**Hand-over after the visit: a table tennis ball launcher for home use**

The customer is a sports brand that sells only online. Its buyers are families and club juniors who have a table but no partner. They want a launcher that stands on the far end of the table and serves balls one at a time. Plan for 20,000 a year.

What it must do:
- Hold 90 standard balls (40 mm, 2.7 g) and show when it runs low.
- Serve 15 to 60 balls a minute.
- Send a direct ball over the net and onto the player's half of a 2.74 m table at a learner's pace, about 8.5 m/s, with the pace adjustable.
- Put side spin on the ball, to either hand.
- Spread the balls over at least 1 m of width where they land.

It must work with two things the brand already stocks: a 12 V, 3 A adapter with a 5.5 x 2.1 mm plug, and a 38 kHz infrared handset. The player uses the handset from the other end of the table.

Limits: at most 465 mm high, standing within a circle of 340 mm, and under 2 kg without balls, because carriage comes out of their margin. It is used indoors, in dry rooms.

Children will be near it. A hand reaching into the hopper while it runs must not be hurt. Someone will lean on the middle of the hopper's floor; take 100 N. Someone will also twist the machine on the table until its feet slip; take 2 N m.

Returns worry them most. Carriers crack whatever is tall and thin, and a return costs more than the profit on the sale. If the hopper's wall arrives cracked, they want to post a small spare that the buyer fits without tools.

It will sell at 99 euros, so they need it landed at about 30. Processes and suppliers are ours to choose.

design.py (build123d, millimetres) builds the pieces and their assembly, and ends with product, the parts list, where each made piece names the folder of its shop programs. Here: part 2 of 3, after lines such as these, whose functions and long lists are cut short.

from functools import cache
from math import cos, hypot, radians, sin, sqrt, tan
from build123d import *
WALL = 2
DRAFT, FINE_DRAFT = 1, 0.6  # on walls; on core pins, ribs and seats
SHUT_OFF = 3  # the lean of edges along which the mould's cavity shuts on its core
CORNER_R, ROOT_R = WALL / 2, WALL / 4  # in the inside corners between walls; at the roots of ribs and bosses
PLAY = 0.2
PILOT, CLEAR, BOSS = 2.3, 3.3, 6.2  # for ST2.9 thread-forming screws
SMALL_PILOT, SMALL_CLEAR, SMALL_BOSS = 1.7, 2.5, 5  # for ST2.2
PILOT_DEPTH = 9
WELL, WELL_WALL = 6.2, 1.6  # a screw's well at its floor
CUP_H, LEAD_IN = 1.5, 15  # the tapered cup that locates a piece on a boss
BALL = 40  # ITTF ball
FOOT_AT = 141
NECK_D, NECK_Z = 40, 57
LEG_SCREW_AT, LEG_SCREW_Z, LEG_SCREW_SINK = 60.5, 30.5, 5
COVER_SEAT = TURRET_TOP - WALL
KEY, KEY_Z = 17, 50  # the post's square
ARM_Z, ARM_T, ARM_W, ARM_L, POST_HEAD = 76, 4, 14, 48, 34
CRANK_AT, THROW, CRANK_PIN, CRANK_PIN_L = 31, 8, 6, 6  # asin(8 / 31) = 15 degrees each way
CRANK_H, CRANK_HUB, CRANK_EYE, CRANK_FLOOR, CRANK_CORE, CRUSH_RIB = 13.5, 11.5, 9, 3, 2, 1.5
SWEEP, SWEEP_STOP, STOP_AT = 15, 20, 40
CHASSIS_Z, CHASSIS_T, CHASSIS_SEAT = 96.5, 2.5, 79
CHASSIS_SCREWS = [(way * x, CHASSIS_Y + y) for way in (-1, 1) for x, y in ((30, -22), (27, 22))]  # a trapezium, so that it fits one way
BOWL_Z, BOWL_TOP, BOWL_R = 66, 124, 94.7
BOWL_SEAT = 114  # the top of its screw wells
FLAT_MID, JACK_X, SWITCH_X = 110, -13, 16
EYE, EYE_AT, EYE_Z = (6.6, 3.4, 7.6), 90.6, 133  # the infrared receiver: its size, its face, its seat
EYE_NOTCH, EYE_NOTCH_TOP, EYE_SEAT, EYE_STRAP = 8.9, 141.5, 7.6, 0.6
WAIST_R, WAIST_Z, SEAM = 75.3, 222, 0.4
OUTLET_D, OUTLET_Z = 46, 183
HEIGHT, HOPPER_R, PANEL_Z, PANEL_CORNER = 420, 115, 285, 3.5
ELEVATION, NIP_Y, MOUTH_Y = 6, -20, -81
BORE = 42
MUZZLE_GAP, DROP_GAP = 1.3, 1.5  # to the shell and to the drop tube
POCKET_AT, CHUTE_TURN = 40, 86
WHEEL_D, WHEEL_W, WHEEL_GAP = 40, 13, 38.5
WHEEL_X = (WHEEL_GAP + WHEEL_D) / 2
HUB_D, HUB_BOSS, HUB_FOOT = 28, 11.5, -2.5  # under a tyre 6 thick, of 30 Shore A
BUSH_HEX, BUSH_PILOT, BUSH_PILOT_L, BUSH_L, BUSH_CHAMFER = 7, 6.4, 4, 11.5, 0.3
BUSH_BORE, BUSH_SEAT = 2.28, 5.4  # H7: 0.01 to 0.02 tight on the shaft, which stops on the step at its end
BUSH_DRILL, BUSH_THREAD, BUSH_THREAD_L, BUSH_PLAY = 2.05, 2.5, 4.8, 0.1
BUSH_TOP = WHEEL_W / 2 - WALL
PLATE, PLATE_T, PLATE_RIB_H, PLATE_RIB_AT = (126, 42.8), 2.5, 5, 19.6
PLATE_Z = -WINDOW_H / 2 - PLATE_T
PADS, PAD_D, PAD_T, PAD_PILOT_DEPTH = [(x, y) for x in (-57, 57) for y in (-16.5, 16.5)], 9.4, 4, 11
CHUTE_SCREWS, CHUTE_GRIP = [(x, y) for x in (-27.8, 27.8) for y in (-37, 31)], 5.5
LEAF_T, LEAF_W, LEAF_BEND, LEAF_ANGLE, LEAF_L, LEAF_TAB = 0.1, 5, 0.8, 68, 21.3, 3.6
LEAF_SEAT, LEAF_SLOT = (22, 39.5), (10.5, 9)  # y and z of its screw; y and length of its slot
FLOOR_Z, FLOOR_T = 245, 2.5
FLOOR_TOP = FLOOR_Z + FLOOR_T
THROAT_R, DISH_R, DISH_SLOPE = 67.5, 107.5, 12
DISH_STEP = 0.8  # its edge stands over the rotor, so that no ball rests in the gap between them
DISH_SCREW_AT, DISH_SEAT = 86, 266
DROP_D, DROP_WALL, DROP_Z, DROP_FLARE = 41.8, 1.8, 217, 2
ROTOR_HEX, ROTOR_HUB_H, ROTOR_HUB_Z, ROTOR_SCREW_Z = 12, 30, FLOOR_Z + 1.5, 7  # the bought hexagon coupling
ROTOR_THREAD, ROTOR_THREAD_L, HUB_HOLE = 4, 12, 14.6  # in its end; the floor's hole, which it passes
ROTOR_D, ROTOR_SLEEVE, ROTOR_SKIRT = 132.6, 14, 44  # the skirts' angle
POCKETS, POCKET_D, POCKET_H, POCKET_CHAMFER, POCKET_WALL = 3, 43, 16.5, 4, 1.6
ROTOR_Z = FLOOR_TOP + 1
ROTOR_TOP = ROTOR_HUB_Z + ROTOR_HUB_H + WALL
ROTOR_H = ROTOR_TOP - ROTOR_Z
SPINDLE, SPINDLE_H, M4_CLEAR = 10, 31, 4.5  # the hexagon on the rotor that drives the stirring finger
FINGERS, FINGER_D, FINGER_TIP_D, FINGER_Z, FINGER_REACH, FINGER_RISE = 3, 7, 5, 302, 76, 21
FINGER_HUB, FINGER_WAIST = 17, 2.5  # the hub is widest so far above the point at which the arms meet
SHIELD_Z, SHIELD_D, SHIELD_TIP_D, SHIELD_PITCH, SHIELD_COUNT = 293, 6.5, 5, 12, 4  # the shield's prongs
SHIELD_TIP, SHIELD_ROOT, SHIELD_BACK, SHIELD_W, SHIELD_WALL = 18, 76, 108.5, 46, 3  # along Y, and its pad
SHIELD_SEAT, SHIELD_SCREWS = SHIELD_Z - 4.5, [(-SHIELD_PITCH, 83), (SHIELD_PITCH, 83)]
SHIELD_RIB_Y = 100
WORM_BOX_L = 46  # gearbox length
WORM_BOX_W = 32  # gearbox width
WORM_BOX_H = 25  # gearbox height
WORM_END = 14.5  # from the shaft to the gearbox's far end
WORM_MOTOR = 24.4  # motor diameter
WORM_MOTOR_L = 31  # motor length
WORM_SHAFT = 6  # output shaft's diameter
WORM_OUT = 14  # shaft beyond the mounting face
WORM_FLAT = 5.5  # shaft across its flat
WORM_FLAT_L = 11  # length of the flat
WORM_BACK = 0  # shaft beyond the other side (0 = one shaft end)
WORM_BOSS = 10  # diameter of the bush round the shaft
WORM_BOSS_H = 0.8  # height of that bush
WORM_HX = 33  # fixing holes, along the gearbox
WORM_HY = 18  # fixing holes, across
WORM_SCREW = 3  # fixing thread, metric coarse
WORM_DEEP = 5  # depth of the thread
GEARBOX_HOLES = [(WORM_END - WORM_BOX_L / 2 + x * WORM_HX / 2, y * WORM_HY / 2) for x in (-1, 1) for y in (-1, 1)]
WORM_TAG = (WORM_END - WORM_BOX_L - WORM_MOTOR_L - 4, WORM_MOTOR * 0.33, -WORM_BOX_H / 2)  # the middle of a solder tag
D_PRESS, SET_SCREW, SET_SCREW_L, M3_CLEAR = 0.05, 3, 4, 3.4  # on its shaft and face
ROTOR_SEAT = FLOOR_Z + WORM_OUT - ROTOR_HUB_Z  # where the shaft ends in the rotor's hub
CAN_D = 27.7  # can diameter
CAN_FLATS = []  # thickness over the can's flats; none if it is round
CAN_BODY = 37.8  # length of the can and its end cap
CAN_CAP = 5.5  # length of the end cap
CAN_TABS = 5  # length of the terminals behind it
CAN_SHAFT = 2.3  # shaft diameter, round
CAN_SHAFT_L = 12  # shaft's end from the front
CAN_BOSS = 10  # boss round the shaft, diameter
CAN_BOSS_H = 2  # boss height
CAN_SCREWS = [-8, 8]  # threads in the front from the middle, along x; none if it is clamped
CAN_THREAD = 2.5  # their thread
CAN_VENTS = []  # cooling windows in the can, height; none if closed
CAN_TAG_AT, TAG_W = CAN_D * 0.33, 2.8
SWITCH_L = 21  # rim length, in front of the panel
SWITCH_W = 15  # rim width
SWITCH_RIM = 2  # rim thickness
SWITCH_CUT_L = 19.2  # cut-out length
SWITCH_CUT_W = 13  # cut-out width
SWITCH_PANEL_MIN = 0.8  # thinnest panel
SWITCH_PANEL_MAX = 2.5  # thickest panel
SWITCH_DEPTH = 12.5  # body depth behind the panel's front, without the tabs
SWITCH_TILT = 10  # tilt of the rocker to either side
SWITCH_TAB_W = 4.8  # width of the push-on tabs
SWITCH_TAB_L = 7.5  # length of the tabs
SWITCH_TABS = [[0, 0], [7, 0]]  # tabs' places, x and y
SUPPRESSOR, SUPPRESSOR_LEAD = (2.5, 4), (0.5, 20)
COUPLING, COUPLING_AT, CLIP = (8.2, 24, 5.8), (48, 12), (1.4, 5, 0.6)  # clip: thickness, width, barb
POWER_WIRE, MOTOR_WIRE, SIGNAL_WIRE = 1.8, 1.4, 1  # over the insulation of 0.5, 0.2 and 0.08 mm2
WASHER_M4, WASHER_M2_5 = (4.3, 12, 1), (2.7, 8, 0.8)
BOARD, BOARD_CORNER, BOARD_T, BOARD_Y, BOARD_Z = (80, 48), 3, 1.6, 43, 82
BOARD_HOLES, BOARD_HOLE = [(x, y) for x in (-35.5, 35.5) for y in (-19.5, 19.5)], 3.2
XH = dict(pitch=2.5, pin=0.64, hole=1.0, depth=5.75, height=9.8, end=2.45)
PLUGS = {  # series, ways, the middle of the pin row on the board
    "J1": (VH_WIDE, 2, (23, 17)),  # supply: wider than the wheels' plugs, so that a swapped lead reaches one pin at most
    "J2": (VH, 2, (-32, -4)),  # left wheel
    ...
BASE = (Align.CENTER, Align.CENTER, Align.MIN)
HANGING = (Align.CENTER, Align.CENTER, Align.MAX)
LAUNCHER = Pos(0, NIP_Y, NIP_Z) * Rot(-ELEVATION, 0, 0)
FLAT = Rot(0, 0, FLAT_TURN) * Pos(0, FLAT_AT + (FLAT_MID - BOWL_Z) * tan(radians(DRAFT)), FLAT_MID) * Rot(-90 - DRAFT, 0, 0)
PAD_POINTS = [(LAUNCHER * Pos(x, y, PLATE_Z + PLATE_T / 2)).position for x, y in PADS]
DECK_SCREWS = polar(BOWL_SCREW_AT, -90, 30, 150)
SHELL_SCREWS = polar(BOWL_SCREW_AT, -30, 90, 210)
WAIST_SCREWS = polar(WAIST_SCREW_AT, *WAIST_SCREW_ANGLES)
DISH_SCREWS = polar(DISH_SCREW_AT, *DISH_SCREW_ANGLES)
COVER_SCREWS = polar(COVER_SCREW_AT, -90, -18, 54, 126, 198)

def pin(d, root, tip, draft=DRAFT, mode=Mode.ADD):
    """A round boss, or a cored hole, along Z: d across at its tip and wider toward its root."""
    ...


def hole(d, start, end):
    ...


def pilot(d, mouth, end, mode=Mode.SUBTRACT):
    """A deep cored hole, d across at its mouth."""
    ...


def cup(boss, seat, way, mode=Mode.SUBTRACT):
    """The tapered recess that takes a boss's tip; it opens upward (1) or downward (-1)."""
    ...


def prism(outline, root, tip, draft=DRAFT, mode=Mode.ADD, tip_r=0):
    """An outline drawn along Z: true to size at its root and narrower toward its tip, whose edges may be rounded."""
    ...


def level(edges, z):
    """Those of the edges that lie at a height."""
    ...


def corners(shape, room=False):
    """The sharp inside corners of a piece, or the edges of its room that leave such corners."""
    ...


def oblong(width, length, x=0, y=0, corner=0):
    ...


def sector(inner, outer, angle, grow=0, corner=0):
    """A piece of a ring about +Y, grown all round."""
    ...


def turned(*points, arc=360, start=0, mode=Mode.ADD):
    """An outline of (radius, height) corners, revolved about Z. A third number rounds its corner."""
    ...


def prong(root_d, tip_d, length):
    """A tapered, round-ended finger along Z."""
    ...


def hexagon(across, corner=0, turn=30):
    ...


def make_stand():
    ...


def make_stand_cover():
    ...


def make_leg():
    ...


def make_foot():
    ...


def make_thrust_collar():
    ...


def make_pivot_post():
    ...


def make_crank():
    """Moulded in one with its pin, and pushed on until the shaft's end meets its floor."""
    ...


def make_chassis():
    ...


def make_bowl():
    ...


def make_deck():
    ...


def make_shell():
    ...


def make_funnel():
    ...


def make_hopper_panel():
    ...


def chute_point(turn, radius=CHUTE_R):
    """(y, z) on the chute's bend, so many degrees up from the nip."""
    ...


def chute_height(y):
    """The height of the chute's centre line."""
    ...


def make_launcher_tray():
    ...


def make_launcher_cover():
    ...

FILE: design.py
@cache
def make_ball_leaf():
    """Hangs free, 1 mm into the ball's way: it keeps a passing ball down on the chute's floor as the tyres take it."""
    with BuildPart() as leaf:
        with BuildSketch(Plane.YZ):
            with BuildLine():
                tab = Line((LEAF_TAB, LEAF_T / 2), (-LEAF_TAB, LEAF_T / 2))
                bend = JernArc(tab @ 1, tab % 1, LEAF_BEND + LEAF_T / 2, LEAF_ANGLE)
                PolarLine(bend @ 1, LEAF_L, 180 + LEAF_ANGLE)
            trace(line_width=LEAF_T)
        extrude(amount=LEAF_W / 2, both=True)
        hole(SMALL_CLEAR - 0.1, -1, 1)
    return leaf.part


@cache
def make_wheel_bush():
    """Hexagon brass, pressed on the bare motor while its shaft is backed. The wheel slips over it and is held by one screw."""
    with BuildPart() as bush:
        prism(hexagon(BUSH_HEX, turn=0), 0, BUSH_L - BUSH_PILOT_L, 0)
        Cylinder(BUSH_PILOT / 2, BUSH_L, align=BASE)
        chamfer(bush.edges().filter_by(GeomType.CIRCLE).sort_by(Axis.Z)[-1], BUSH_CHAMFER)
        hole(BUSH_DRILL, 0, BUSH_L)
        hole(BUSH_BORE, 0, BUSH_SEAT)
        pin(BUSH_BORE, 0, BUSH_CHAMFER, 45, Mode.SUBTRACT)
        hole(BUSH_THREAD, BUSH_L, BUSH_L - BUSH_THREAD_L)
    return bush.part


@cache
def make_wheel_hub():
    half, rim, boss, step = WHEEL_W / 2, HUB_D / 2, HUB_BOSS / 2, BUSH_TOP - BUSH_PILOT_L + PLAY
    with BuildPart() as hub:
        turned((0, HUB_FOOT), (boss, HUB_FOOT), (boss + 0.1, -1, CORNER_R), (rim - WALL - 0.1, -1, CORNER_R), (rim - WALL + 0.1, -half), (rim - 0.1, -half),
               (rim, 0), (rim - 0.1, half), (rim - WALL + 0.1, half), (rim - WALL - 0.1, 1, CORNER_R), (boss - 0.2, 1, CORNER_R), (boss - 0.4, half), (0, half))
        prism(hexagon(BUSH_HEX + PLAY, turn=0), HUB_FOOT, step, 0, Mode.SUBTRACT)
        chamfer(hub.faces().filter_by(Plane.XY).filter_by_position(Axis.Z, HUB_FOOT - 0.1, HUB_FOOT + 0.1)[0].inner_wires()[0].edges(), BUSH_CHAMFER)
        pin(BUSH_PILOT + BUSH_PLAY, step, BUSH_TOP, FINE_DRAFT, Mode.SUBTRACT)
        hole(BUSH_THREAD + 0.3, BUSH_TOP, half)
    return hub.part


@cache
def make_tyre():
    """Bonded to its hub: at full speed a loose one would lift off."""
    half, rim = WHEEL_W / 2, HUB_D / 2
    with BuildPart() as tyre:
        turned((rim - 0.1, -half), (WHEEL_D / 2, -half), (WHEEL_D / 2, half), (rim - 0.1, half), (rim, 0))
        fillet(tyre.edges().filter_by(GeomType.CIRCLE).group_by(SortBy.RADIUS)[-1], 0.8)
    return tyre.part


# Feeder


def dish_height(radius):
    return ROTOR_TOP + DISH_STEP + (radius - THROAT_R - 0.5) * tan(radians(DISH_SLOPE))


def drop_tube(d):
    """The tube from the drop hole to just above the chute's sloping mouth, solid."""
    mouth = LAUNCHER * Pos(0, *chute_point(CHUTE_TURN)) * Rot(CHUTE_TURN - 90, 0, 0)
    with BuildPart() as tube:
        with Locations((0, POCKET_AT)):
            pin(d, FLOOR_Z + 1, DROP_Z, 1.3)
        split(bisect_by=Plane(mouth).offset(DROP_GAP))
    return tube.part


def clip_taper(*profile):
    """A side view (x, z) at the coupling's clip, made as wide as the clip, which widens toward the floor."""
    seat = FLOOR_Z - COUPLING[2]
    with BuildPart() as taper:
        with BuildSketch(Plane.XZ):
            Polygon(*profile, align=None)
        extrude(amount=CLIP[1], both=True)
        with BuildSketch(Plane.YZ):
            with Locations((0, FLOOR_TOP)):
                Trapezoid(CLIP[1] + 2 * (FLOOR_TOP - seat) * tan(radians(SHUT_OFF)), 2 * COUPLING[2], 90 - SHUT_OFF, rotation=180, align=(Align.CENTER, Align.MIN))
        extrude(amount=COUPLING[0], mode=Mode.INTERSECT)
    return taper.part


def clip_window():
    """The way through the floor and down to a clip's barb, by which the core forms it."""
    side, seat, barb = (COUPLING[0] + PLAY) / 2, FLOOR_Z - COUPLING[2], CLIP[2]
    return clip_taper((side, seat), (side, FLOOR_TOP), (side - 2 * barb - (FLOOR_TOP - seat) * tan(radians(SHUT_OFF)), FLOOR_TOP), (side - 2 * barb, seat))


@cache
def make_feed_floor():
    middle = dish_height(hypot(*SHIELD_SCREWS[0])) - WALL / 2
    with BuildPart() as floor:
        with Locations(*DISH_SCREWS):  # the screw wells end within the sloping dish
            pin(WELL + 2 * WELL_WALL, dish_height(DISH_SCREW_AT), DISH_SEAT - CUP_H)
        turned((THROAT_R, dish_height(THROAT_R) - WALL / 2), (DISH_R, dish_height(DISH_R) - WALL / 2), (THROAT_R, dish_height(DISH_R)), mode=Mode.SUBTRACT)
        turned((0, FLOOR_Z), (THROAT_R + WALL, FLOOR_Z, CORNER_R + WALL), (THROAT_R + WALL + 0.5, dish_height(THROAT_R + WALL + 0.5) - WALL, CORNER_R), (DISH_R, dish_height(DISH_R) - WALL),
               (DISH_R, dish_height(DISH_R)), (THROAT_R + 0.5, ROTOR_TOP + DISH_STEP), (THROAT_R, FLOOR_TOP, CORNER_R), (0, FLOOR_TOP))
        add(drop_tube(DROP_D + 2 * DROP_WALL))
        fillet(level(corners(floor), FLOOR_Z), CORNER_R)
        with Locations(*SHIELD_SCREWS):
            pin(BOSS, middle, SHIELD_SEAT + CUP_H)
        prism(oblong(SHIELD_W, 1.5, 0, SHIELD_RIB_Y), dish_height(SHIELD_RIB_Y) - WALL / 2, SHIELD_SEAT)  # carries the back of the shield
        fillet(corners(floor), ROOT_R)
        with Locations((0, POCKET_AT)):
            pin(DROP_D, FLOOR_TOP, DROP_Z, 1.3, Mode.SUBTRACT)
            pin(DROP_D + 0.8, FLOOR_TOP, FLOOR_TOP - DROP_FLARE - 0.3, 45, Mode.SUBTRACT)
        with Locations(*DISH_SCREWS):
            cup(BOSS, DISH_SEAT, -1)
            pin(WELL, dish_height(DISH_R), DISH_SEAT + WALL, mode=Mode.SUBTRACT)
            hole(CLEAR, DISH_SEAT, DISH_SEAT + WALL)
        with Locations(*SHIELD_SCREWS):
            pin(BOSS, middle, SHIELD_SEAT - PILOT_DEPTH, FINE_DRAFT)
            pilot(PILOT, SHIELD_SEAT + CUP_H, SHIELD_SEAT + CUP_H - PILOT_DEPTH)
        thickness, _, barb = CLIP
        side, seat = (COUPLING[0] + PLAY) / 2, FLOOR_Z - COUPLING[2]
        clip = clip_taper((side + thickness, FLOOR_Z), (side, FLOOR_Z), (side, seat), (side - barb, seat), (side + 0.3, seat - 2), (side + thickness - 0.2, seat - 2))
        with Locations(COUPLING_AT), PolarLocations(0, 2):  # two clips hold the coupling
            add(clip)
            add(clip_window(), mode=Mode.SUBTRACT)
        hole(HUB_HOLE, FLOOR_Z, FLOOR_TOP)
        with Locations(Location((0, 0, FLOOR_TOP), (0, 0, 90))), Locations(*GEARBOX_HOLES):
            CounterSinkHole(M3_CLEAR / 2, 3.36, FLOOR_T, 90)  # for ISO 10642 M3
    return floor.part


@cache
def make_rotor():
    """The pockets' mouths are chamfered, and their walls end just under a ball's middle, so that they push a sinking ball on down the drop hole."""
    under, mouth = ROTOR_H - WALL, ROTOR_H - WALL - ROTOR_SLEEVE
    socket = ROTOR_HEX + PLAY + 2 * ROTOR_SLEEVE * tan(radians(FINE_DRAFT))
    with BuildPart() as rotor:
        pin(ROTOR_D, ROTOR_H, under, 0)
        prism(hexagon(socket + 2 * WALL, CORNER_R + WALL), under, mouth, FINE_DRAFT)
        with PolarLocations(POCKET_AT, POCKETS, -90):
            pin(POCKET_D + 2 * POCKET_WALL, under, ROTOR_H - POCKET_H)
            pin(POCKET_D + 2 * POCKET_WALL, under, under - POCKET_CHAMFER + 1.5, 45)
        with PolarLocations(0, POCKETS):
            prism(sector(ROTOR_D / 2 - 4.2, ROTOR_D / 2 - 2, ROTOR_SKIRT), under, 0, FINE_DRAFT)  # meets the floor if a hand leans on the rotor
        fillet(corners(rotor), CORNER_R)
        prism(hexagon(SPINDLE + 2 * SPINDLE_H * tan(radians(FINE_DRAFT))), ROTOR_H, ROTOR_H + SPINDLE_H, FINE_DRAFT)
        chamfer(rotor.faces().sort_by(Axis.Z)[-1].edges(), 0.4)
        with PolarLocations(0, POCKETS):
            prism(oblong(1.7, POCKET_AT - POCKET_D / 2 - 4, 0, -(POCKET_AT - POCKET_D / 2 + 4) / 2), under, mouth + 1, FINE_DRAFT)
            prism(oblong(1.5, ROTOR_D / 2 - 7, 0, ROTOR_D / 4 + 0.5), under, under - 7)
        fillet(corners(rotor), ROOT_R)
        with PolarLocations(POCKET_AT, POCKETS, -90):
            pin(POCKET_D, ROTOR_H, ROTOR_H - POCKET_H, mode=Mode.SUBTRACT)
            pin(POCKET_D, ROTOR_H, ROTOR_H - POCKET_CHAMFER, 45, Mode.SUBTRACT)
        prism(hexagon(socket), mouth, under, FINE_DRAFT, Mode.SUBTRACT)
        prism(hexagon(socket + 1), mouth, mouth + 0.6, 45, Mode.SUBTRACT)
        pin(M4_CLEAR, under, ROTOR_H + SPINDLE_H, FINE_DRAFT, Mode.SUBTRACT)
    return rotor.part


@cache
def make_stirring_finger():
    """Three soft arms, one over each pocket. They pass above the shield, and bend back from a packed pile or a hand."""
    foot = ROTOR_TOP - FINGER_Z
    top, socket = foot + SPINDLE_H, SPINDLE + PLAY + 2 * SPINDLE_H * tan(radians(FINE_DRAFT))
    arm = prong(FINGER_D + 0.2, FINGER_TIP_D, FINGER_REACH / cos(radians(FINGER_RISE)))
    with BuildPart() as finger:
        turned((0, foot), (FINGER_HUB / 2 - 0.3, foot), (FINGER_HUB / 2, FINGER_WAIST), (FINGER_HUB / 2 - 0.1, top), (0, top))
        with PolarLocations(0, FINGERS), Locations(Rot(90 - FINGER_RISE, 0, 0)):
            add(arm)
        prism(hexagon(socket), foot, top, FINE_DRAFT, Mode.SUBTRACT)
        chamfer(finger.faces().sort_by(Axis.Z)[0].inner_wires()[0].edges(), ROOT_R)  # clears the spindle's root
    return finger.part


@cache
def make_drop_shield():
    """A soft comb over the drop hole. It turns second balls aside, and yields to one that is caught half-way into a pocket.
    Its pad reaches the hopper's wall and slopes like the dish, so that no ball stays on it or behind it."""
    seat, front = SHIELD_SEAT - SHIELD_Z, SHIELD_D / 2 + 0.5
    with BuildPart() as shield:
        with BuildSketch() as plan:
            Circle(SHIELD_BACK)
            with Locations((0, SHIELD_ROOT)):
                Rectangle(SHIELD_W, SHIELD_BACK, align=(Align.CENTER, Align.MIN), mode=Mode.INTERSECT)
        prism(plan.sketch, 0, seat)
        prism(plan.sketch, 0, 4 * front)
        split(bisect_by=Plane(Location((0, SHIELD_ROOT, front), (DISH_SLOPE, 0, 0))), keep=Keep.BOTTOM)
        with Locations(Location((0, SHIELD_ROOT + 1, 0), (90, 0, 0))), GridLocations(SHIELD_PITCH, 0, SHIELD_COUNT, 1):
            add(prong(SHIELD_D, SHIELD_TIP_D, SHIELD_ROOT + 1 - SHIELD_TIP))
        add(shield_room(), mode=Mode.SUBTRACT)
        with Locations(*SHIELD_SCREWS):
            cup(BOSS, seat + CUP_H, -1)
            hole(CLEAR, seat, front)
            pin(WELL, 3 * front, seat + CUP_H + SHIELD_WALL, mode=Mode.SUBTRACT)
    return shield.part


def shield_room():
    """Cores out the shield's pad from below, behind its screws and between them."""
    boss, far = WELL / 2 + SHIELD_WALL, SHIELD_BACK - SHIELD_WALL - 1
    with BuildPart() as room:
        for width, near in ((SHIELD_W - 2 * SHIELD_WALL, SHIELD_SCREWS[0][1] + boss), (2 * (SHIELD_PITCH - boss), SHIELD_ROOT + SHIELD_WALL + 1)):
            prism(oblong(width, far - near, 0, (far + near) / 2, 1.5), SHIELD_SEAT - SHIELD_Z, 2 * SHIELD_D)
        split(bisect_by=Plane(Location((0, SHIELD_ROOT, SHIELD_D / 2 + 0.5 - SHIELD_WALL), (DISH_SLOPE, 0, 0))), keep=Keep.BOTTOM)
    return room.part


# Control board


def plug_pins(name):
    """Where a plug's pins lie on the board."""
    series, ways, (x, y) = PLUGS[name]
    return [(x + (k - (ways - 1) / 2) * series["pitch"], y) for k in range(ways)]


@cache
def make_control_board():
    with BuildPart() as board:
        with BuildSketch():
            RectangleRounded(*BOARD, BOARD_CORNER)
            with Locations(*BOARD_HOLES):
                Circle(BOARD_HOLE / 2, mode=Mode.SUBTRACT)
            for name, (series, _, _) in PLUGS.items():
                with Locations(*plug_pins(name)):
                    Circle(series["hole"] / 2, mode=Mode.SUBTRACT)
        extrude(amount=BOARD_T)
    return board.part


# Bought parts


@cache
def make_plug(name):
    """A JST header with its keyed plug."""
    series, ways, _ = PLUGS[name]
    width = (ways - 1) * series["pitch"] + 2 * series["end"]
    with BuildPart() as plug:
        Box(width, series["depth"], series["height"] * 0.7, align=BASE)
        Box(width - 1, series["depth"] - 1.4, series["height"], align=BASE)
        with GridLocations(series["pitch"], 0, ways, 1):
            Box(series["pin"], series["pin"], 3.4, align=HANGING)
    return plug.part


def make_worm_gearbox():
    mid = WORM_END - WORM_BOX_L / 2
    with BuildPart() as gearbox:
        with Locations((mid, 0, -WORM_BOX_H / 2)):
            Box(WORM_BOX_L, WORM_BOX_W, WORM_BOX_H)
        fillet(gearbox.edges().filter_by(Axis.Z), 3)
        with BuildSketch(Plane.XY.offset(-2)):
            with Locations((mid, 0)):
                RectangleRounded(WORM_BOX_L, WORM_BOX_W, 3)
                RectangleRounded(WORM_BOX_L - 0.8, WORM_BOX_W - 0.8, 2.6, mode=Mode.SUBTRACT)
        extrude(amount=-0.4, mode=Mode.SUBTRACT)  # the joint under the cover plate
        with Locations((0, 0, WORM_BOSS_H / 2)):
            Cylinder(WORM_BOSS / 2, WORM_BOSS_H)
        with Locations((0, 0, -WORM_BOX_H / 2)):
            Cylinder(WORM_SHAFT / 2 + 0.05, 2 * WORM_BOX_H, mode=Mode.SUBTRACT)
        with Locations(*[(mid + x * WORM_HX / 2, y * WORM_HY / 2, -WORM_DEEP / 2) for x in (-1, 1) for y in (-1, 1)]):
            Cylinder(WORM_SCREW / 2, WORM_DEEP, mode=Mode.SUBTRACT)
    return gearbox.part


def make_worm_motor():
    back = WORM_END - WORM_BOX_L - WORM_MOTOR_L
    with BuildPart() as motor:
        with Locations(Location((back + WORM_MOTOR_L / 2, 0, -WORM_BOX_H / 2), (0, 90, 0))):
            Cylinder(WORM_MOTOR / 2, WORM_MOTOR_L)
        fillet(motor.faces().sort_by(Axis.X)[0].edges(), 1.5)
        with Locations(Location((back - 1.2, 0, -WORM_BOX_H / 2), (0, 90, 0))):
            Cylinder(WORM_MOTOR * 0.2, 2.4)  # the rear bearing
    return motor.part


def make_worm_tags():
    back = WORM_END - WORM_BOX_L - WORM_MOTOR_L
    with BuildPart() as tags:
        with Locations((back - 4, WORM_MOTOR * 0.33, -WORM_BOX_H / 2), (back - 4, -WORM_MOTOR * 0.33, -WORM_BOX_H / 2)):
            Box(8, 0.5, 2.8)
            Cylinder(0.6, 3, rotation=(90, 0, 0), mode=Mode.SUBTRACT)
    return tags.part


def make_worm_shaft():
    with BuildPart() as shaft:
        with Locations((0, 0, (WORM_OUT - WORM_BOX_H - WORM_BACK) / 2)):
            Cylinder(WORM_SHAFT / 2, WORM_OUT + WORM_BOX_H + WORM_BACK)
        chamfer(shaft.edges().filter_by(GeomType.CIRCLE), 0.4)
        with Locations((WORM_FLAT, 0, WORM_OUT - WORM_FLAT_L / 2)):
            Box(WORM_SHAFT, WORM_SHAFT, WORM_FLAT_L, mode=Mode.SUBTRACT)
        if WORM_BACK:
            with Locations((WORM_FLAT, 0, WORM_FLAT_L / 2 - WORM_BOX_H - WORM_BACK)):
                Box(WORM_SHAFT, WORM_SHAFT, WORM_FLAT_L, mode=Mode.SUBTRACT)
    return shaft.part


def can_helper(width, top, length):
    with BuildSketch(Plane.XY.offset(top)) as outline:
        Circle(width / 2)
        for flats in CAN_FLATS:
            Rectangle(width + 1, flats + width - CAN_D, mode=Mode.INTERSECT)
    return extrude(outline.sketch, -length)


def make_can_motor():
    top = Align.CENTER, Align.CENTER, Align.MAX
    with BuildPart() as motor:
        add(can_helper(CAN_D, 0, CAN_BODY - CAN_CAP))
        fillet(motor.faces().sort_by(Axis.Z)[-1].edges(), 0.9)  # the can is drawn from sheet
        add(can_helper(CAN_D - 1, CAN_CAP - CAN_BODY, CAN_CAP))  # plastic end cap
        Cylinder(CAN_BOSS / 2, CAN_BOSS_H, align=(Align.CENTER, Align.CENTER, Align.MIN))
        Cylinder(CAN_SHAFT / 2 + 0.02, 2 * CAN_BOSS_H + 2, mode=Mode.SUBTRACT)
        with Locations((0, 0, -CAN_BODY)):
            Cylinder(CAN_BOSS / 2, CAN_TABS / 2, align=top)  # rear bearing
        with Locations((-CAN_D * 0.33, 0, -CAN_BODY), (CAN_D * 0.33, 0, -CAN_BODY)):
            Box(0.4, CAN_D * 0.1, CAN_TABS, align=top)  # terminals
        for x in CAN_SCREWS:
            with Locations((x, 0, 0)):
                Cylinder(CAN_THREAD / 2, 6, mode=Mode.SUBTRACT)
        for high in CAN_VENTS:
            with Locations((0, CAN_D / 2, -high), (0, -CAN_D / 2, -high)):
                Box(CAN_D * 0.35, 4, high, mode=Mode.SUBTRACT)
    return motor.part


def make_can_shaft():
    with BuildPart() as shaft:
        with Locations((0, 0, -CAN_BOSS_H - 0.9)):
            Cylinder(CAN_SHAFT / 2, CAN_SHAFT_L + CAN_BOSS_H + 0.9, align=(Align.CENTER, Align.CENTER, Align.MIN))
        chamfer(shaft.edges().group_by(Axis.Z)[-1], 0.2)
    return shaft.part


def make_switch_housing():
    with BuildPart() as housing:
        with Locations((0, 0, SWITCH_RIM / 2)):
            Box(SWITCH_L, SWITCH_W, SWITCH_RIM)
        fillet(housing.edges().filter_by(Axis.Z), 1)
        chamfer(housing.faces().sort_by(Axis.Z)[-1].edges(), 0.5)
        with Locations((0, 0, -SWITCH_DEPTH / 2)):
            Box(SWITCH_CUT_L - 0.3, SWITCH_CUT_W - 0.3, SWITCH_DEPTH)
        with BuildSketch(Plane.XZ):  # snap wedges at both ends; their slopes take every panel thickness
            end = SWITCH_CUT_L / 2 - 0.2
            Polygon((end, -SWITCH_PANEL_MIN), (end + 0.75, -SWITCH_PANEL_MAX - 0.4), (end, -SWITCH_DEPTH * 0.65), align=None)
            mirror(about=Plane.YZ)
        extrude(amount=SWITCH_CUT_W * 0.22, both=True)
        with Locations((0, 0, -2.5 - SWITCH_L / 10)):  # well for the rocker
            Box(SWITCH_CUT_L - 2.3, SWITCH_CUT_W - 1.7, SWITCH_L, align=(Align.CENTER, Align.CENTER, Align.MIN), mode=Mode.SUBTRACT)
        with Locations(Location((0, 0, SWITCH_RIM / 2), (90, 0, 0))):
            Cylinder(0.65, SWITCH_CUT_W - 0.8, mode=Mode.SUBTRACT)  # the rocker's pivots snap in here
        with Locations(*[(x, y, -SWITCH_DEPTH - SWITCH_TAB_L / 2) for x, y in SWITCH_TABS]):
            Box(0.8, SWITCH_TAB_W, SWITCH_TAB_L)
        with Locations(*[Location((x, y, -SWITCH_DEPTH - SWITCH_TAB_L * 0.6), (0, 90, 0)) for x, y in SWITCH_TABS]):
            Cylinder(SWITCH_TAB_W / 7, 2, mode=Mode.SUBTRACT)
    return housing.part


def make_switch_rocker():
    r, slope = SWITCH_CUT_L / 2 - 1.3, tan(radians(SWITCH_TILT))
    top = SWITCH_RIM / 2 + 0.3  # height of the V's bottom above the pivot
    with BuildPart() as level:
        with BuildSketch(Plane.XZ):
            Circle(r)
            Polygon((0, top), (r, top + r * slope), (r, -2), (-r, -2), (-r, top + r * slope), align=None, mode=Mode.INTERSECT)
        extrude(amount=SWITCH_CUT_W / 2 - 1, both=True)
        with Locations(Location((0, 0, 0), (90, 0, 0))):
            Cylinder(0.6, SWITCH_CUT_W - 0.9)
        with BuildSketch(Plane(Location((0.55 * r, 0, top + 0.55 * r * slope), (0, -SWITCH_TILT, 0)))):
            Rectangle(r * 0.4, 0.6)  # I: on
        extrude(amount=-0.2, mode=Mode.SUBTRACT)
        with BuildSketch(Plane(Location((-0.55 * r, 0, top + 0.55 * r * slope), (0, SWITCH_TILT, 0)))):
            Circle(r * 0.2)  # O: off
            Circle(r * 0.2 - 0.5, mode=Mode.SUBTRACT)
        extrude(amount=-0.2, mode=Mode.SUBTRACT)
    with BuildPart() as rocker:  # drawn off, its O end pressed
        with Locations(Location((0, 0, SWITCH_RIM / 2), (0, -SWITCH_TILT, 0))):
            add(level.part)
    return rocker.part


@cache
def make_suppressor():
    """An axial ceramic capacitor, lying along X."""
    with BuildPart() as capacitor:
        for d, length in (SUPPRESSOR, SUPPRESSOR_LEAD):
            Cylinder(d / 2, length, rotation=(0, 90, 0))
    return capacitor.part


@cache
def make_coupling():
    """A JST SM plug in its receptacle, latch down."""
    with BuildPart() as coupling:
        Box(*COUPLING, align=HANGING)
        with Locations((0, 0, -COUPLING[2])):
            Box(COUPLING[0] / 2, COUPLING[1] / 2, 2.5, align=HANGING)
    return coupling.part


@cache
def make_rotor_hub():
    """A hexagon shaft coupling as sold for these gear motors, with its set screw's thread toward -X."""
    with BuildPart() as hub:
        prism(hexagon(ROTOR_HEX, 1), 0, ROTOR_HUB_H, 0)
        hole(WORM_SHAFT + 0.05, 0, ROTOR_SEAT)
        hole(ROTOR_THREAD, ROTOR_HUB_H, ROTOR_HUB_H - ROTOR_THREAD_L)
        with Locations(Location((0, 0, ROTOR_SCREW_Z), (0, -90, 0))):
            hole(SET_SCREW, 0, ROTOR_HEX)
    return hub.part


@cache
def make_socket():
    with BuildPart() as socket:
        turned((0, -13), (3.25, -13), (3.25, -8), (4, -8), (4, 0), (5, 0), (5, 2), (2.85, 2), (2.85, -7), (1, -7), (1, 0), (0, 0))
    return socket.part


@cache
def make_receiver():
    """The metal cage and the three leads; it looks toward -Y."""
    width, depth, height = EYE
    with BuildPart() as cage:
        Box(width, depth, height, align=(Align.CENTER, Align.MIN, Align.MIN))
        with Locations((0, 0, height / 2)):
            Box(width - 2, 2, height - 2.6, mode=Mode.SUBTRACT)
        with BuildSketch(Plane.XZ):  # the shield's cross over the lens
            with Locations((0, height / 2)):
                for angle in (-45, 45):
                    Rectangle(height, EYE_STRAP, rotation=angle)
        extrude(amount=-0.2)
        with Locations((0, depth, 1)), GridLocations(2.54, 0, 3, 1):
            Box(0.5, 8, 0.4, align=(Align.CENTER, Align.MIN, Align.CENTER))
    return cage.part


@cache
def make_receiver_lens():
    width, _, height = EYE
    with BuildPart() as lens:
        with Locations((0, 2.7, height / 2)):
            Sphere(2.5)
        with Locations((0, 0.85, height / 2)):
            Box(width - 2, 0.3, height - 2.6)
        split(bisect_by=Plane.XZ.offset(-1))
    return lens.part


@cache
def make_pan_screw(d, length, head, head_h, point=0.0):
    """A cross-recessed pan head screw; a thread-forming one has a point."""
    tip = (d / 10, point) if point else (d * 0.38, d * 0.12)
    with BuildPart() as screw:
        turned((0, -length), (tip[0], -length), (d / 2, tip[1] - length), (d / 2, 0), (head / 2, 0), (head / 2, head_h), (0, head_h))
        fillet(screw.edges().filter_by(GeomType.CIRCLE).sort_by(Axis.Z)[-1], head_h * 0.45)
        with Locations((0, 0, head_h)), PolarLocations(0, 2, angular_range=180):
            Box(head * 0.5, d * 0.22, head_h * 0.6, align=HANGING, mode=Mode.SUBTRACT)
    return screw.part


def make_tapping_screw(d, length):
    return make_pan_screw(d, length, 1.9 * d, 0.83 * d, 0.8 * d)


def make_machine_screw(d, length):
    return make_pan_screw(d, length, *{2.5: (5, 2.1), 3: (5.6, 2.4), 4: (8, 3.1)}[d])


@cache
def make_countersunk_screw():
    with BuildPart() as screw:
        turned((0, -6), (1.2, -6), (1.5, -5.7), (1.5, -1.86), (3.36, 0), (0, 0))
        with BuildSketch():
            RegularPolygon(1, 6, major_radius=False)
        extrude(amount=-1.3, mode=Mode.SUBTRACT)
    return screw.part


@cache
def make_washer(bore, outside, thickness):
    with BuildPart() as washer:
        Cylinder(outside / 2, thickness, align=BASE)
        hole(bore, 0, thickness)
    return washer.part


@cache
def make_socket_nut():
    with BuildPart() as nut:
        with BuildSketch():
            RegularPolygon(6.5, 6, major_radius=False)
            Circle(4, mode=Mode.SUBTRACT)
        extrude(amount=4)
    return nut.part


@cache
def make_set_screw():
    with BuildPart() as screw:
        Cylinder(SET_SCREW / 2, SET_SCREW_L, align=HANGING)
        chamfer(screw.edges().sort_by(Axis.Z)[0], 0.35)
        with BuildSketch():
            RegularPolygon(0.75, 6, major_radius=False)
        extrude(amount=-1.5, mode=Mode.SUBTRACT)
    return screw.part


@cache
def make_ball():
    with BuildPart() as ball:
        Sphere(BALL / 2)
        Sphere(BALL / 2 - 0.4, mode=Mode.SUBTRACT)
    return ball.part


# Where things stand

FLIP = Rot(180, 0, 0)
LEGS = [Rot(0, 0, a) for a in (0, 72, 144, 216, 288)]
SWEEP_MOTOR = Pos(0, -CRANK_AT, CHASSIS_Z + CHASSIS_T) * Rot(0, 0, -90) * FLIP

CRANK = Pos(0, -CRANK_AT, CHASSIS_Z + CHASSIS_T - WORM_OUT - CRANK_FLOOR) * Rot(0, 0, -90)
FEED_MOTOR = Pos(0, 0, FLOOR_Z) * Rot(0, 0, 90)
ON_FLAT = Pos(WORM_SHAFT / 2 - WORM_FLAT - SET_SCREW_L, 0) * Rot(0, -90, 0)
ACROSS_WORM = Pos(WORM_TAG[0] - 1.5, 0, WORM_TAG[2] - (TAG_W + SUPPRESSOR_LEAD[0]) / 2) * Rot(0, 0, 90)
ACROSS_CAN = Pos(0, (CAN_D / 10 + SUPPRESSOR_LEAD[0]) / 2, 1 - CAN_BODY - CAN_TABS)
FEED_COUPLING = Pos(*COUPLING_AT, FLOOR_Z)
WHEELS = [LAUNCHER * Pos(x, 0) for x in (-WHEEL_X, WHEEL_X)]
WHEEL_MOTORS = [wheel * Pos(0, 0, PLATE_Z) * Rot(0, 0, 90) for wheel in WHEELS]
BOARD_TOP = Pos(0, BOARD_Y, BOARD_Z + BOARD_T)
SOCKET, SWITCH = FLAT * Pos(JACK_X, 0), FLAT * Pos(SWITCH_X, 0)
RECEIVER = Pos(0, -EYE_AT, EYE_Z)
FEED_LEAD = [(43, 43, 236), (27, 61, 229), (0, 68.5, 227), (-24, 61, 228), (-37, 48, 221), (-44.8, 53.4, 204), (-44, 52.5, 165), (-42, 50, 127), (-33, 57, 108)]
RECEIVER_LEAD = [(0, -69, 127), (-14, -68, 108), (-44, -58, 92), (-54, -24, 88), (-46, 6, 98), (-28, 19, 106)]


def point(place, x=0, y=0, z=0):
    return [round(v, 3) for v in (place * Pos(x, y, z)).position]


def direction(place, x=0, y=0, z=1):
    return [round(v, 5) for v in (place * Pos(x, y, z)).position - place.position]


def copies(name, count):
    return [f"{name}-{k + 1}" for k in range(count)]


def put(names, way, travel=40):
    return {"put": names if isinstance(names, list) else [names], "from": list(way), "travel": travel}


def wire(colour, d, start, *points, end):
    """One wire in the body. start and end are a terminal's point and the way that the wire leaves it."""
    spots = [Vector(p) for p in (start[0], *points, end[0])]
    ways = [Vector(start[1]), *((b - a).normalized() + (c - b).normalized() for a, b, c in zip(spots, spots[1:], spots[2:])), -Vector(end[1])]
    return {"d": d, "finish": f"{colour} plastic", "through": [["body", [round(v, 2) for v in p], [round(v, 3) for v in w.normalized()]] for p, w in zip(spots, ways)]}


def at_plug(name, number):
    return point(BOARD_TOP, *plug_pins(name)[number - 1], PLUGS[name][0]["height"]), (0, 0, 1)


def at_gear_motor(place, side):
    return point(place, WORM_TAG[0], side * WORM_TAG[1], WORM_TAG[2] + TAG_W / 2), direction(place)


def at_wheel_motor(place, side):
    return point(place, side * CAN_TAG_AT, 0, -CAN_BODY - CAN_TABS), direction(place, z=-1)


def at_switch(tab):
    return point(SWITCH, *SWITCH_TABS[tab], -SWITCH_DEPTH - SWITCH_TAB_L), direction(SWITCH, z=-1)


def at_socket(x):
    return point(SOCKET, x, 0, -13), direction(SOCKET, z=-1)


def at_coupling(side, end):
    return point(FEED_COUPLING, side * XH["pitch"] / 2, end * COUPLING[1] / 2, -COUPLING[2] / 2), (0, end, 0)


def at_receiver(lead):
    return point(RECEIVER, 2.54 * lead, EYE[1] + 8, 1), (0, 1, 0)


if __name__ == "__main__":
    screw, long_screw = make_tapping_screw(2.9, 9.5), make_tapping_screw(2.9, 13)
    assembly = Compound(children=[
        Pos() * make_stand(),  # Stand-1
        Pos() * make_stand_cover(),  # Stand cover-1
        *[Pos(x, y, COVER_SEAT - WALL) * FLIP * long_screw for x, y in COVER_SCREWS],  # Cover screw
        *[leg * make_leg() for leg in LEGS],  # Leg
        *[leg * Pos(0, -LEG_SCREW_AT, LEG_SCREW_Z) * make_tapping_screw(2.2, 9.5) for leg in LEGS],  # Leg screw
        *[leg * Pos(0, -FOOT_AT) * make_foot() for leg in LEGS],  # Foot
        Pos(0, 0, NECK_Z) * make_thrust_collar(),  # Thrust collar-1
        Pos() * make_pivot_post(),  # Pivot post-1
        Pos(0, 0, KEY_Z - WALL - 1) * make_washer(*WASHER_M4),  # Post washer-1
        Pos(0, 0, KEY_Z - WALL - 1) * FLIP * make_tapping_screw(4.2, 16),  # Post screw-1
        Pos() * make_bowl(),  # Bowl-1
        SOCKET * make_socket(),  # Socket-1
        SOCKET * Pos(0, 0, -WALL - 4) * make_socket_nut(),  # Socket nut-1
        SWITCH * make_switch_housing(),  # Switch-1
        SWITCH * make_switch_rocker(),  # Rocker-1
        Pos(0, BOARD_Y, BOARD_Z) * make_control_board(),  # Control board-1
        *[BOARD_TOP * Pos(x, y) * screw for x, y in BOARD_HOLES],  # Board screw
        BOARD_TOP * Pos(*PLUGS["J1"][2]) * make_plug("J1"),  # Supply plug-1
        *[BOARD_TOP * Pos(*PLUGS[name][2]) * make_plug("J2") for name in ("J2", "J3")],  # Power plug
        *[BOARD_TOP * Pos(*PLUGS[name][2]) * make_plug("J4") for name in ("J4", "J5")],  # Motor plug
        BOARD_TOP * Pos(*PLUGS["J6"][2]) * make_plug("J6"),  # Receiver plug-1
        Pos() * make_chassis(),  # Chassis-1
        *[Pos(x, y, CHASSIS_SEAT + WALL) * screw for x, y in CHASSIS_SCREWS],  # Chassis screw
        SWEEP_MOTOR * make_worm_gearbox(),  # Sweep gearbox-1
        SWEEP_MOTOR * make_worm_motor(),  # Sweep motor-1
        SWEEP_MOTOR * make_worm_tags(),  # Sweep tags-1
        SWEEP_MOTOR * Rot(0, 0, 180) * make_worm_shaft(),  # Sweep shaft-1
        *[SWEEP_MOTOR * Pos(x, y, CHASSIS_T) * make_machine_screw(3, 6) for x, y in GEARBOX_HOLES],  # Sweep motor screw
        CRANK * make_crank(),  # Crank-1
        Pos() * make_deck(),  # Deck-1
        *[Pos(x, y, BOWL_SEAT - WALL) * FLIP * screw for x, y in DECK_SCREWS],  # Deck screw
        RECEIVER * make_receiver(),  # Receiver-1
        RECEIVER * make_receiver_lens(),  # Receiver lens-1
        LAUNCHER * make_launcher_tray(),  # Launcher tray-1
        *[Pos(pad.X, pad.Y, pad.Z + PAD_T / 2) * long_screw for pad in PAD_POINTS],  # Tray screw
        LAUNCHER * make_launcher_cover(),  # Launcher cover-1
        *[LAUNCHER * Pos(x, y, chute_height(y) + CHUTE_GRIP) * long_screw for x, y in CHUTE_SCREWS],  # Chute screw
        LAUNCHER * Pos(0, *LEAF_SEAT) * make_ball_leaf(),  # Ball leaf-1
        LAUNCHER * Pos(0, *LEAF_SEAT) * Pos(0, 0, LEAF_T) * make_tapping_screw(2.2, 6.5),  # Leaf screw-1
        *[place * make_can_motor() for place in WHEEL_MOTORS],  # Wheel motor
        *[place * make_can_shaft() for place in WHEEL_MOTORS],  # Wheel shaft
        *[place * Pos(x, 0, PLATE_T) * make_washer(*WASHER_M2_5) for place in WHEEL_MOTORS for x in CAN_SCREWS],  # Wheel motor washer
        *[place * Pos(x, 0, PLATE_T + WASHER_M2_5[2]) * make_machine_screw(2.5, 6) for place in WHEEL_MOTORS for x in CAN_SCREWS],  # Wheel motor screw
        *[wheel * Pos(0, 0, BUSH_TOP - BUSH_L) * make_wheel_bush() for wheel in WHEELS],  # Wheel bush
        *[wheel * Pos(0, 0, WHEEL_W / 2) * make_machine_screw(2.5, 6) for wheel in WHEELS],  # Wheel screw
        *[wheel * make_wheel_hub() for wheel in WHEELS],  # Wheel hub
        *[wheel * make_tyre() for wheel in WHEELS],  # Tyre
        Pos() * make_shell(),  # Shell-1
        *[Pos(x, y, BOWL_SEAT - WALL) * FLIP * make_tapping_screw(2.9, 25) for x, y in SHELL_SCREWS],  # Shell screw
        Pos() * make_funnel(),  # Funnel-1
        *[Pos(x, y, WAIST_Z + WALL) * screw for x, y in WAIST_SCREWS],  # Funnel screw
        Pos() * make_feed_floor(),  # Feed floor-1
        *[Pos(x, y, DISH_SEAT + WALL) * screw for x, y in DISH_SCREWS],  # Floor screw
        FEED_MOTOR * make_worm_gearbox(),  # Feed gearbox-1
        FEED_MOTOR * make_worm_motor(),  # Feed motor-1
        FEED_MOTOR * make_worm_tags(),  # Feed tags-1
        FEED_MOTOR * Rot(0, 0, 90) * make_worm_shaft(),  # Feed shaft-1
        FEED_COUPLING * make_coupling(),  # Feed coupling-1
        *[place * make_suppressor() for place in (*(motor * ACROSS_CAN for motor in WHEEL_MOTORS), SWEEP_MOTOR * ACROSS_WORM, FEED_MOTOR * ACROSS_WORM)],  # Suppressor
        *[FEED_MOTOR * Pos(x, y, FLOOR_T) * make_countersunk_screw() for x, y in GEARBOX_HOLES],  # Feed motor screw
        Pos(0, 0, ROTOR_HUB_Z) * make_rotor_hub(),  # Rotor hub-1
        Pos(0, 0, ROTOR_HUB_Z + ROTOR_SCREW_Z) * ON_FLAT * make_set_screw(),  # Hub screw-1
        Pos(0, 0, ROTOR_Z) * make_rotor(),  # Rotor-1
        Pos(0, 0, FINGER_Z) * make_stirring_finger(),  # Stirring finger-1
        Pos(0, 0, ROTOR_TOP + SPINDLE_H) * make_washer(*WASHER_M4),  # Rotor washer-1
        Pos(0, 0, ROTOR_TOP + SPINDLE_H + WASHER_M4[2]) * make_machine_screw(4, 40),  # Rotor screw-1
        Pos(0, 0, SHIELD_Z) * make_drop_shield(),  # Drop shield-1
        *[Pos(x, y, SHIELD_SEAT + CUP_H + SHIELD_WALL) * screw for x, y in SHIELD_SCREWS],  # Shield screw
        *[Rot(0, 0, a) * make_hopper_panel() for a in (0, 90, 180, 270)],  # Hopper panel
        LAUNCHER * Pos(0, 0, (BALL - BORE) / 2) * make_ball(),  # Ball-1
    ])

    UP, DOWN = (0, 0, 1), (0, 0, -1)
    WHEEL_UP, WHEEL_DOWN, SHOT = direction(LAUNCHER), direction(LAUNCHER, z=-1), direction(LAUNCHER, y=-1, z=0)
    OUT, IN = direction(FLAT), direction(FLAT, z=-1)
    BLACK, RED, GREY = "#26272a plastic", "#d62836 plastic", "#a9abad plastic"
    GEAR_MOTOR = "worm gear motor 12 V 30 rpm, 0.5 N m, 46 x 32, shaft 6 mm"
    WHEEL_MOTOR = "small brushed DC motor 385, 12 V, 9500 rpm"
    ROCKER_SWITCH = "rectangular rocker switch 21 x 15, cut-out 19.2 x 13, 1-pole, 6 A"
    IR_RECEIVER = "infrared receiver VS1838B, 38 kHz, 5 V"

    def made(name, material, finish, **more):
        return {name: {"folder": name.lower().replace(" ", "_"), "material": material, "finish": finish, **more}}

    def tapped(d, pitch, x, y, top, depth):
        return {"male": False, "d": d, "pitch": pitch, "from": [x, y, top], "to": [x, y, top - depth]}

    def gear_motor(name):
        threads = [tapped(WORM_SCREW, 0.5, x, y, 0, WORM_DEEP) for x, y in GEARBOX_HOLES]
        return {
            f"{name} gearbox": {"bought": GEAR_MOTOR, "material": "zinc alloy", "finish": "zinc alloy", "grams": 95, "threads": threads},
            f"{name} motor": {"bought": GEAR_MOTOR, "material": "nickel steel", "finish": "nickel", "grams": 52},
            f"{name} tags": {"bought": GEAR_MOTOR, "material": "brass", "finish": "brass", "grams": 0.22},
            f"{name} shaft": {"bought": GEAR_MOTOR, "material": "steel", "finish": "steel", "grams": 8.6},
        }

    def gear_motor_parts(name):
        return [f"{name} {part}-1" for part in ("gearbox", "motor", "tags", "shaft")]

    def large_washer(name, grams):
        return {"bought": f"large or penny washer {name}, zinc steel", "material": "steel", "finish": "zinc steel", "grams": grams}

    def unhooked(turn):
        """A panel's way out of its neighbour: inward off the hooks, aside, and up."""
        return [point(Rot(0, 0, turn), *move) for move in ((0, 4, 0), (40, 0, 0), (0, 0, 160))]

    product = {
        "name": "Table tennis ball launcher",
        "yearly": 20000,
        "pieces": {
            **made("Stand", "ABS", BLACK), **made("Stand cover", "ABS", BLACK), **made("Leg", "ABS", BLACK), **made("Foot", "rubber NR", "black rubber"),
            **made("Thrust collar", "acetal (POM)", GREY), **made("Pivot post", "acetal (POM)", "white plastic"), **made("Crank", "PA6-GF30", BLACK),
            **made("Bowl", "ABS", RED), **made("Chassis", "ABS", BLACK), **made("Deck", "ABS", RED), **made("Control board", "FR4", "green plastic"),
            **made("Launcher tray", "ABS", GREY), **made("Launcher cover", "ABS", GREY), **made("Ball leaf", "stainless spring steel 301", "stainless steel", flexible=True),
            **made("Wheel bush", "brass C360", "brass", threads=[tapped(BUSH_THREAD, 0.45, 0, 0, BUSH_L, BUSH_THREAD_L)]),
            **made("Wheel hub", "PA6-GF30", BLACK), **made("Tyre", "silicone", "#55575a rubber"),
            **made("Shell", "ABS", BLACK), **made("Funnel", "ABS", "#303134 plastic"), **made("Hopper panel", "ABS", RED),
            **made("Feed floor", "ABS", BLACK), **made("Rotor", "ABS", GREY),
            **made("Drop shield", "TPU", "black rubber"), **made("Stirring finger", "TPU", "black rubber"),  # 85 Shore A, about 30 MPa
            "Rotor hub": {"bought": "hexagon shaft coupling 12 across flats x 30, bore 6, brass", "material": "brass", "finish": "brass", "grams": 27, "threads": [
                tapped(ROTOR_THREAD, 0.7, 0, 0, ROTOR_HUB_H, ROTOR_THREAD_L),
                {"male": False, "d": SET_SCREW, "pitch": 0.5, "from": [-ROTOR_HEX / 2, 0, ROTOR_SCREW_Z], "to": [-WORM_SHAFT / 2, 0, ROTOR_SCREW_Z]}]},
            **gear_motor("Sweep"), **gear_motor("Feed"),
            "Wheel motor": {"bought": WHEEL_MOTOR, "material": "steel", "finish": "zinc steel", "grams": 75.2, "threads": [tapped(CAN_THREAD, 0.45, x, 0, 0, 3) for x in CAN_SCREWS]},
            "Wheel shaft": {"bought": WHEEL_MOTOR, "material": "steel", "finish": "steel", "grams": 0.48},
            "Suppressor": {"bought": "axial ceramic capacitor 100 nF, 50 V", "material": "ceramic", "finish": "yellow plastic", "grams": 0.1},
            "Switch": {"bought": ROCKER_SWITCH, "material": "pa66", "finish": "black plastic", "grams": 2.8},
            "Rocker": {"bought": ROCKER_SWITCH, "material": "pa66", "finish": "black plastic", "grams": 0.9},
            "Receiver": {"bought": IR_RECEIVER, "material": "steel", "finish": "nickel", "grams": 0.4},
            "Receiver lens": {"bought": IR_RECEIVER, "material": "epoxy", "finish": "black plastic", "grams": 0.05},
            # Only the headers are soldered; each plug is crimped to its wires and pulls out. A pair is drawn as one piece
            "Feed coupling": {"bought": "JST SM connector, 2-way receptacle and plug, 3 A", "material": "pa66", "finish": "black plastic", "grams": 1.1},
            "Supply plug": {"bought": "JST VH connector, header B2P3-VH and 3-way plug, middle way empty, 10 A", "material": "pa66", "finish": "white plastic", "grams": 1.6},
            "Power plug": {"bought": "JST VH connector, 2-way header and plug, 10 A", "material": "pa66", "finish": "white plastic", "grams": 1.3},
            "Motor plug": {"bought": "JST XH connector, 2-way header and plug, 3 A", "material": "pa66", "finish": "white plastic", "grams": 0.5},
            "Receiver plug": {"bought": "JST XH connector, 3-way header and plug, 3 A", "material": "pa66", "finish": "white plastic", "grams": 0.7},
            "Socket": {"bought": "JACK 5.5x2.1"}, "Socket nut": {"bought": "ISO4035 M8x1"},
            **{f"{name} screw": {"bought": "TAPPING 2.9x9.5"} for name in ("Board", "Chassis", "Deck", "Funnel", "Floor", "Shield")},
            **{f"{name} screw": {"bought": "TAPPING 2.9x13"} for name in ("Cover", "Tray", "Chute")}, "Shell screw": {"bought": "TAPPING 2.9x25"},
            "Leg screw": {"bought": "TAPPING 2.2x9.5", "finish": "blackened steel"}, "Leaf screw": {"bought": "TAPPING 2.2x6.5"}, "Post screw": {"bought": "TAPPING 4.2x16"},
            "Sweep motor screw": {"bought": "ISO7045 M3x6"}, "Hub screw": {"bought": "ISO4026 M3x4"}, "Rotor screw": {"bought": "ISO7045 M4x40"},
            "Wheel motor screw": {"bought": "ISO7045 M2.5x6"}, "Wheel screw": {"bought": "ISO7045 M2.5x6"}, "Feed motor screw": {"bought": "ISO10642 M3x6"},
            "Post washer": large_washer("ISO7093 M4, 12 x 1", 0.8), "Rotor washer": large_washer("ISO7093 M4, 12 x 1", 0.8),
            "Wheel motor washer": large_washer("DIN9021 M2.5, 8 x 0.8", 0.28),
            "Ball": {"bought": "table tennis ball 40 mm", "material": "ABS", "finish": "white plastic", "grams": 2.7, "prop": True},
        },
        "bodies": {
            "stand": ["Stand-1"],
            "body": [
                *(f"{name}-1" for name in ("Bowl", "Socket", "Socket nut", "Switch", "Control board", "Supply plug", "Receiver plug", "Chassis", "Deck", "Receiver", "Receiver lens",
                                           "Launcher tray", "Launcher cover", "Ball leaf", "Leaf screw", "Shell", "Funnel", "Feed floor", "Feed coupling", "Drop shield")),
                *gear_motor_parts("Sweep")[:-1], *gear_motor_parts("Feed")[:-1],
                *(c for name in ("Power plug", "Motor plug", "Wheel motor", "Shield screw") for c in copies(name, 2)),
                *(c for name in ("Deck screw", "Shell screw") for c in copies(name, 3)),
                *(c for name in ("Board screw", "Chassis screw", "Sweep motor screw", "Tray screw", "Chute screw", "Wheel motor screw", "Wheel motor washer", "Funnel screw",
                                 "Floor screw", "Feed motor screw", "Suppressor", "Hopper panel") for c in copies(name, 4)),
            ],
            "crank": ["Sweep shaft-1", "Crank-1"],
            "left wheel": ["Wheel shaft-1", "Wheel bush-1", "Wheel hub-1", "Tyre-1", "Wheel screw-1"],
            "right wheel": ["Wheel shaft-2", "Wheel bush-2", "Wheel hub-2", "Tyre-2", "Wheel screw-2"],
            "rotor": ["Feed shaft-1", "Rotor hub-1", "Hub screw-1", "Rotor-1", "Stirring finger-1", "Rotor washer-1", "Rotor screw-1"],
            "rocker": ["Rocker-1"],
            "ball": ["Ball-1"],
        },
        "joins": [
            *([f"Foot-{k}", f"Leg-{k}", "press"] for k in (1, 2, 3, 4, 5)),
            ["Crank-1", "Sweep shaft-1", "press"], ["Switch-1", "Bowl-1", "snap"], ["Feed coupling-1", "Feed floor-1", "snap"], ["Receiver-1", "Deck-1", "glue"],
            *([f"Suppressor-{k + 1}", tags, "solder"] for k, tags in enumerate((*copies("Wheel motor", 2), "Sweep tags-1", "Feed tags-1"))),
            *([plug, "Control board-1", "solder"] for plug in ("Supply plug-1", *copies("Power plug", 2), *copies("Motor plug", 2), "Receiver plug-1")),
            *(join for k in (1, 2) for join in ([f"Wheel bush-{k}", f"Wheel shaft-{k}", "press"], [f"Tyre-{k}", f"Wheel hub-{k}", "overmould"])),
            *([panel, "Funnel-1", "snap"] for panel in copies("Hopper panel", 4)),
            # The first three panels only hook into each other; the fourth is sprung in between them.
            ["Hopper panel-4", "Hopper panel-3", "snap"], ["Hopper panel-4", "Hopper panel-1", "snap"],
        ],
        "joints": [
            {"name": "sweep", "type": "hinge", "on": "stand", "moves": "body", "at": [0, 0, BOWL_Z], "axis": UP, "range": [-SWEEP, SWEEP]},
            {"name": "sweep crank", "type": "hinge", "on": "body", "moves": "crank", "at": point(SWEEP_MOTOR), "axis": UP},
            {"name": "left wheel", "type": "hinge", "on": "body", "moves": "left wheel", "at": point(WHEELS[0]), "axis": WHEEL_DOWN},
            {"name": "right wheel", "type": "hinge", "on": "body", "moves": "right wheel", "at": point(WHEELS[1]), "axis": WHEEL_UP},
            {"name": "feeder", "type": "hinge", "on": "body", "moves": "rotor", "at": point(FEED_MOTOR), "axis": UP},
            {"name": "power switch", "type": "hinge", "on": "body", "moves": "rocker", "at": point(SWITCH, z=SWITCH_RIM / 2), "axis": direction(SWITCH, y=1, z=0), "range": [0, 2 * SWITCH_TILT], "holds_by": ["Switch-1", "Rocker-1"]},
            {"name": "shot", "type": "slide", "on": "body", "moves": "ball", "at": point(LAUNCHER), "axis": SHOT, "range": [0, 300], "loose": True},
        ],
        "loops": [{"type": "slot", "between": ["stand", "crank"], "at": point(CRANK, THROW, 0, ARM_T / 2 - CRANK_PIN_L), "axis": UP, "along": [0, 1, 0]}],
        "drives": [  # the peaks are what the current limits allow
            {"joint": "sweep crank", "by": ["Sweep gearbox-1", "Sweep shaft-1"], "rated": 0.5, "peak": 1, "speed": 180},
            {"joint": "left wheel", "by": ["Wheel motor-1", "Wheel shaft-1"], "rated": 0.008, "peak": 0.02, "speed": 57000},
            {"joint": "right wheel", "by": ["Wheel motor-2", "Wheel shaft-2"], "rated": 0.008, "peak": 0.02, "speed": 57000},
            {"joint": "feeder", "by": ["Feed gearbox-1", "Feed shaft-1"], "rated": 0.5, "peak": 1, "speed": 180},
        ],
        "tools": [
            {"on": "Launcher tray-1", "at": [0, MOUTH_Y, OUTLET_Z], "payload_kg": 0.0027},  # the ball in the outlet
            {"on": "Feed floor-1", "at": [0, 0, (PANEL_Z + HEIGHT) / 2], "payload_kg": 0.245},  # 90 balls
        ],
        "carries": [{"on": ["Feed floor-1"], "newtons": 2.4}],
        # The adapter and the remote control (a bought 38 kHz handset: start, stop, each wheel's speed, ball rate, sweep) are packed loose
        # Rails: 12 V, 3 A from the adapter, through socket and switch to J1, fuse F1 and diode D1, which blocks a reversed supply. 5 V, 20 mA from regulator U1.
        # Left wheel: bridge U4, fuse F2, J2. Right wheel: U5, F3, J3. Each runs on 0.2 A, and takes 0.8 A at its rated torque. The bridge limits it to 1.85 A,
        # for which a standing motor draws 1.1 A from the rail. It starts with a kick at that limit (60 % duty), which throws out a ball left against the tyres.
        # U2 reads each shunt, and stops all drives after 0.5 s over 1 A. Behind that stands the fuse, which lies in the motor's lead and trips at 1.5 A.
        # Feeder: bridge U3, J4 and the coupling under the feed floor; the bridge limits it to 0.6 A, and U2 backs it off a jam. Sweep: F4, Q3, J5; the fuse trips at 0.6 A. Each runs on 0.3 A.
        # Receiver: 5 V, ground and signal on J6, to controller U2, which powers up idle. There are no brakes or encoders; the switch cuts every drive.
        # The leads to deck and feeder have slack, so that either can be lifted far enough to unplug it.
        "cables": [
            wire("red", POWER_WIRE, at_socket(0), point(FLAT, -7, -5, -31), point(FLAT, 7, -5, -36), end=at_switch(0)),
            wire("red", POWER_WIRE, at_switch(1), point(FLAT, 19, -3, -38), point(FLAT, 3, -2, -40), point(FLAT, -6, -1, -29), end=at_plug("J1", 2)),
            wire("black", POWER_WIRE, at_socket(-2.4), end=at_plug("J1", 1)),
            wire("red", POWER_WIRE, at_wheel_motor(WHEEL_MOTORS[0], -1), (-50, -34, 104), (-68, -14, 98), (-66, 16, 102), (-44, 34, 113), end=at_plug("J2", 1)),
            wire("black", POWER_WIRE, at_wheel_motor(WHEEL_MOTORS[0], 1), (-50, -18, 103), (-65, -2, 96), (-62, 18, 106), (-40, 32, 116), end=at_plug("J2", 2)),
            wire("black", POWER_WIRE, at_wheel_motor(WHEEL_MOTORS[1], -1), (50, -34, 104), (68, -14, 98), (64, 12, 102), (41, 27, 111), end=at_plug("J3", 2)),
            wire("red", POWER_WIRE, at_wheel_motor(WHEEL_MOTORS[1], 1), (50, -18, 103), (65, -2, 96), (58, 14, 106), (36, 26, 114), end=at_plug("J3", 1)),
            wire("red", MOTOR_WIRE, at_gear_motor(SWEEP_MOTOR, 1), (-6, 43, 102), (-2.5, 54, 102), end=at_plug("J5", 1)),
            wire("black", MOTOR_WIRE, at_gear_motor(SWEEP_MOTOR, -1), (6, 43, 102), (2.5, 54, 102), end=at_plug("J5", 2)),
            wire("red", MOTOR_WIRE, at_gear_motor(FEED_MOTOR, 1), (0, -67, 242), (18, -63, 243.5), (42, -34, 243), end=at_coupling(-1, -1)),
            wire("black", MOTOR_WIRE, at_gear_motor(FEED_MOTOR, -1), (12, -65, 240), (24, -56, 241), (45, -33, 240), end=at_coupling(1, -1)),
            *(wire(colour, MOTOR_WIRE, at_coupling(k, 1), *(Vector(p) + Vector(0.6, 0.5, 0.5) * k for p in FEED_LEAD), end=at_plug("J4", number))
              for k, colour, number in ((-1, "red", 1), (1, "black", 2))),
            *(wire(colour, SIGNAL_WIRE, at_receiver(k), *(Vector(p) + Vector(1.3 * k, 0, 0) for p in RECEIVER_LEAD), end=at_plug("J6", k + 2))
              for k, colour in ((-1, "yellow"), (0, "black"), (1, "red"))),
        ],
        "order": [
            {"put": ["Bowl-1"]},
            put("Pivot post-1", UP, 80),
            {"group": "board", "steps": [{"put": ["Control board-1"]}, put(["Supply plug-1", *copies("Power plug", 2), *copies("Motor plug", 2), "Receiver plug-1"], UP)]},
            put("@board", UP, 60), put(copies("Board screw", 4), UP),
            put("Socket-1", OUT), put("Socket nut-1", IN, 14), put(["Switch-1", "Rocker-1"], OUT),
            {"group": "sweep drive", "steps": [
                {"put": ["Chassis-1"]}, put(gear_motor_parts("Sweep"), UP), put("Suppressor-3", UP), put(copies("Sweep motor screw", 4), DOWN),
                put("Crank-1", DOWN)]},
            put("@sweep drive", UP, 60), put(copies("Chassis screw", 4), UP),  # the nest holds the post by its square, with the slot under the pin
            # Each tyre is cured on its hub in the mould, not pushed on
            *({"group": f"wheel {k}", "steps": [{"put": [f"Wheel hub-{k}"]}, put(f"Tyre-{k}", WHEEL_UP)]} for k in (1, 2)),
            # Each bush is pressed on while an anvil backs the rear end of the shaft; then it passes the plate's hole
            *({"group": f"wheel motor {k}", "steps": [
                {"put": [f"Wheel motor-{k}", f"Wheel shaft-{k}"]}, put(f"Wheel bush-{k}", WHEEL_UP), put(f"Suppressor-{k}", WHEEL_DOWN)]} for k in (1, 2)),
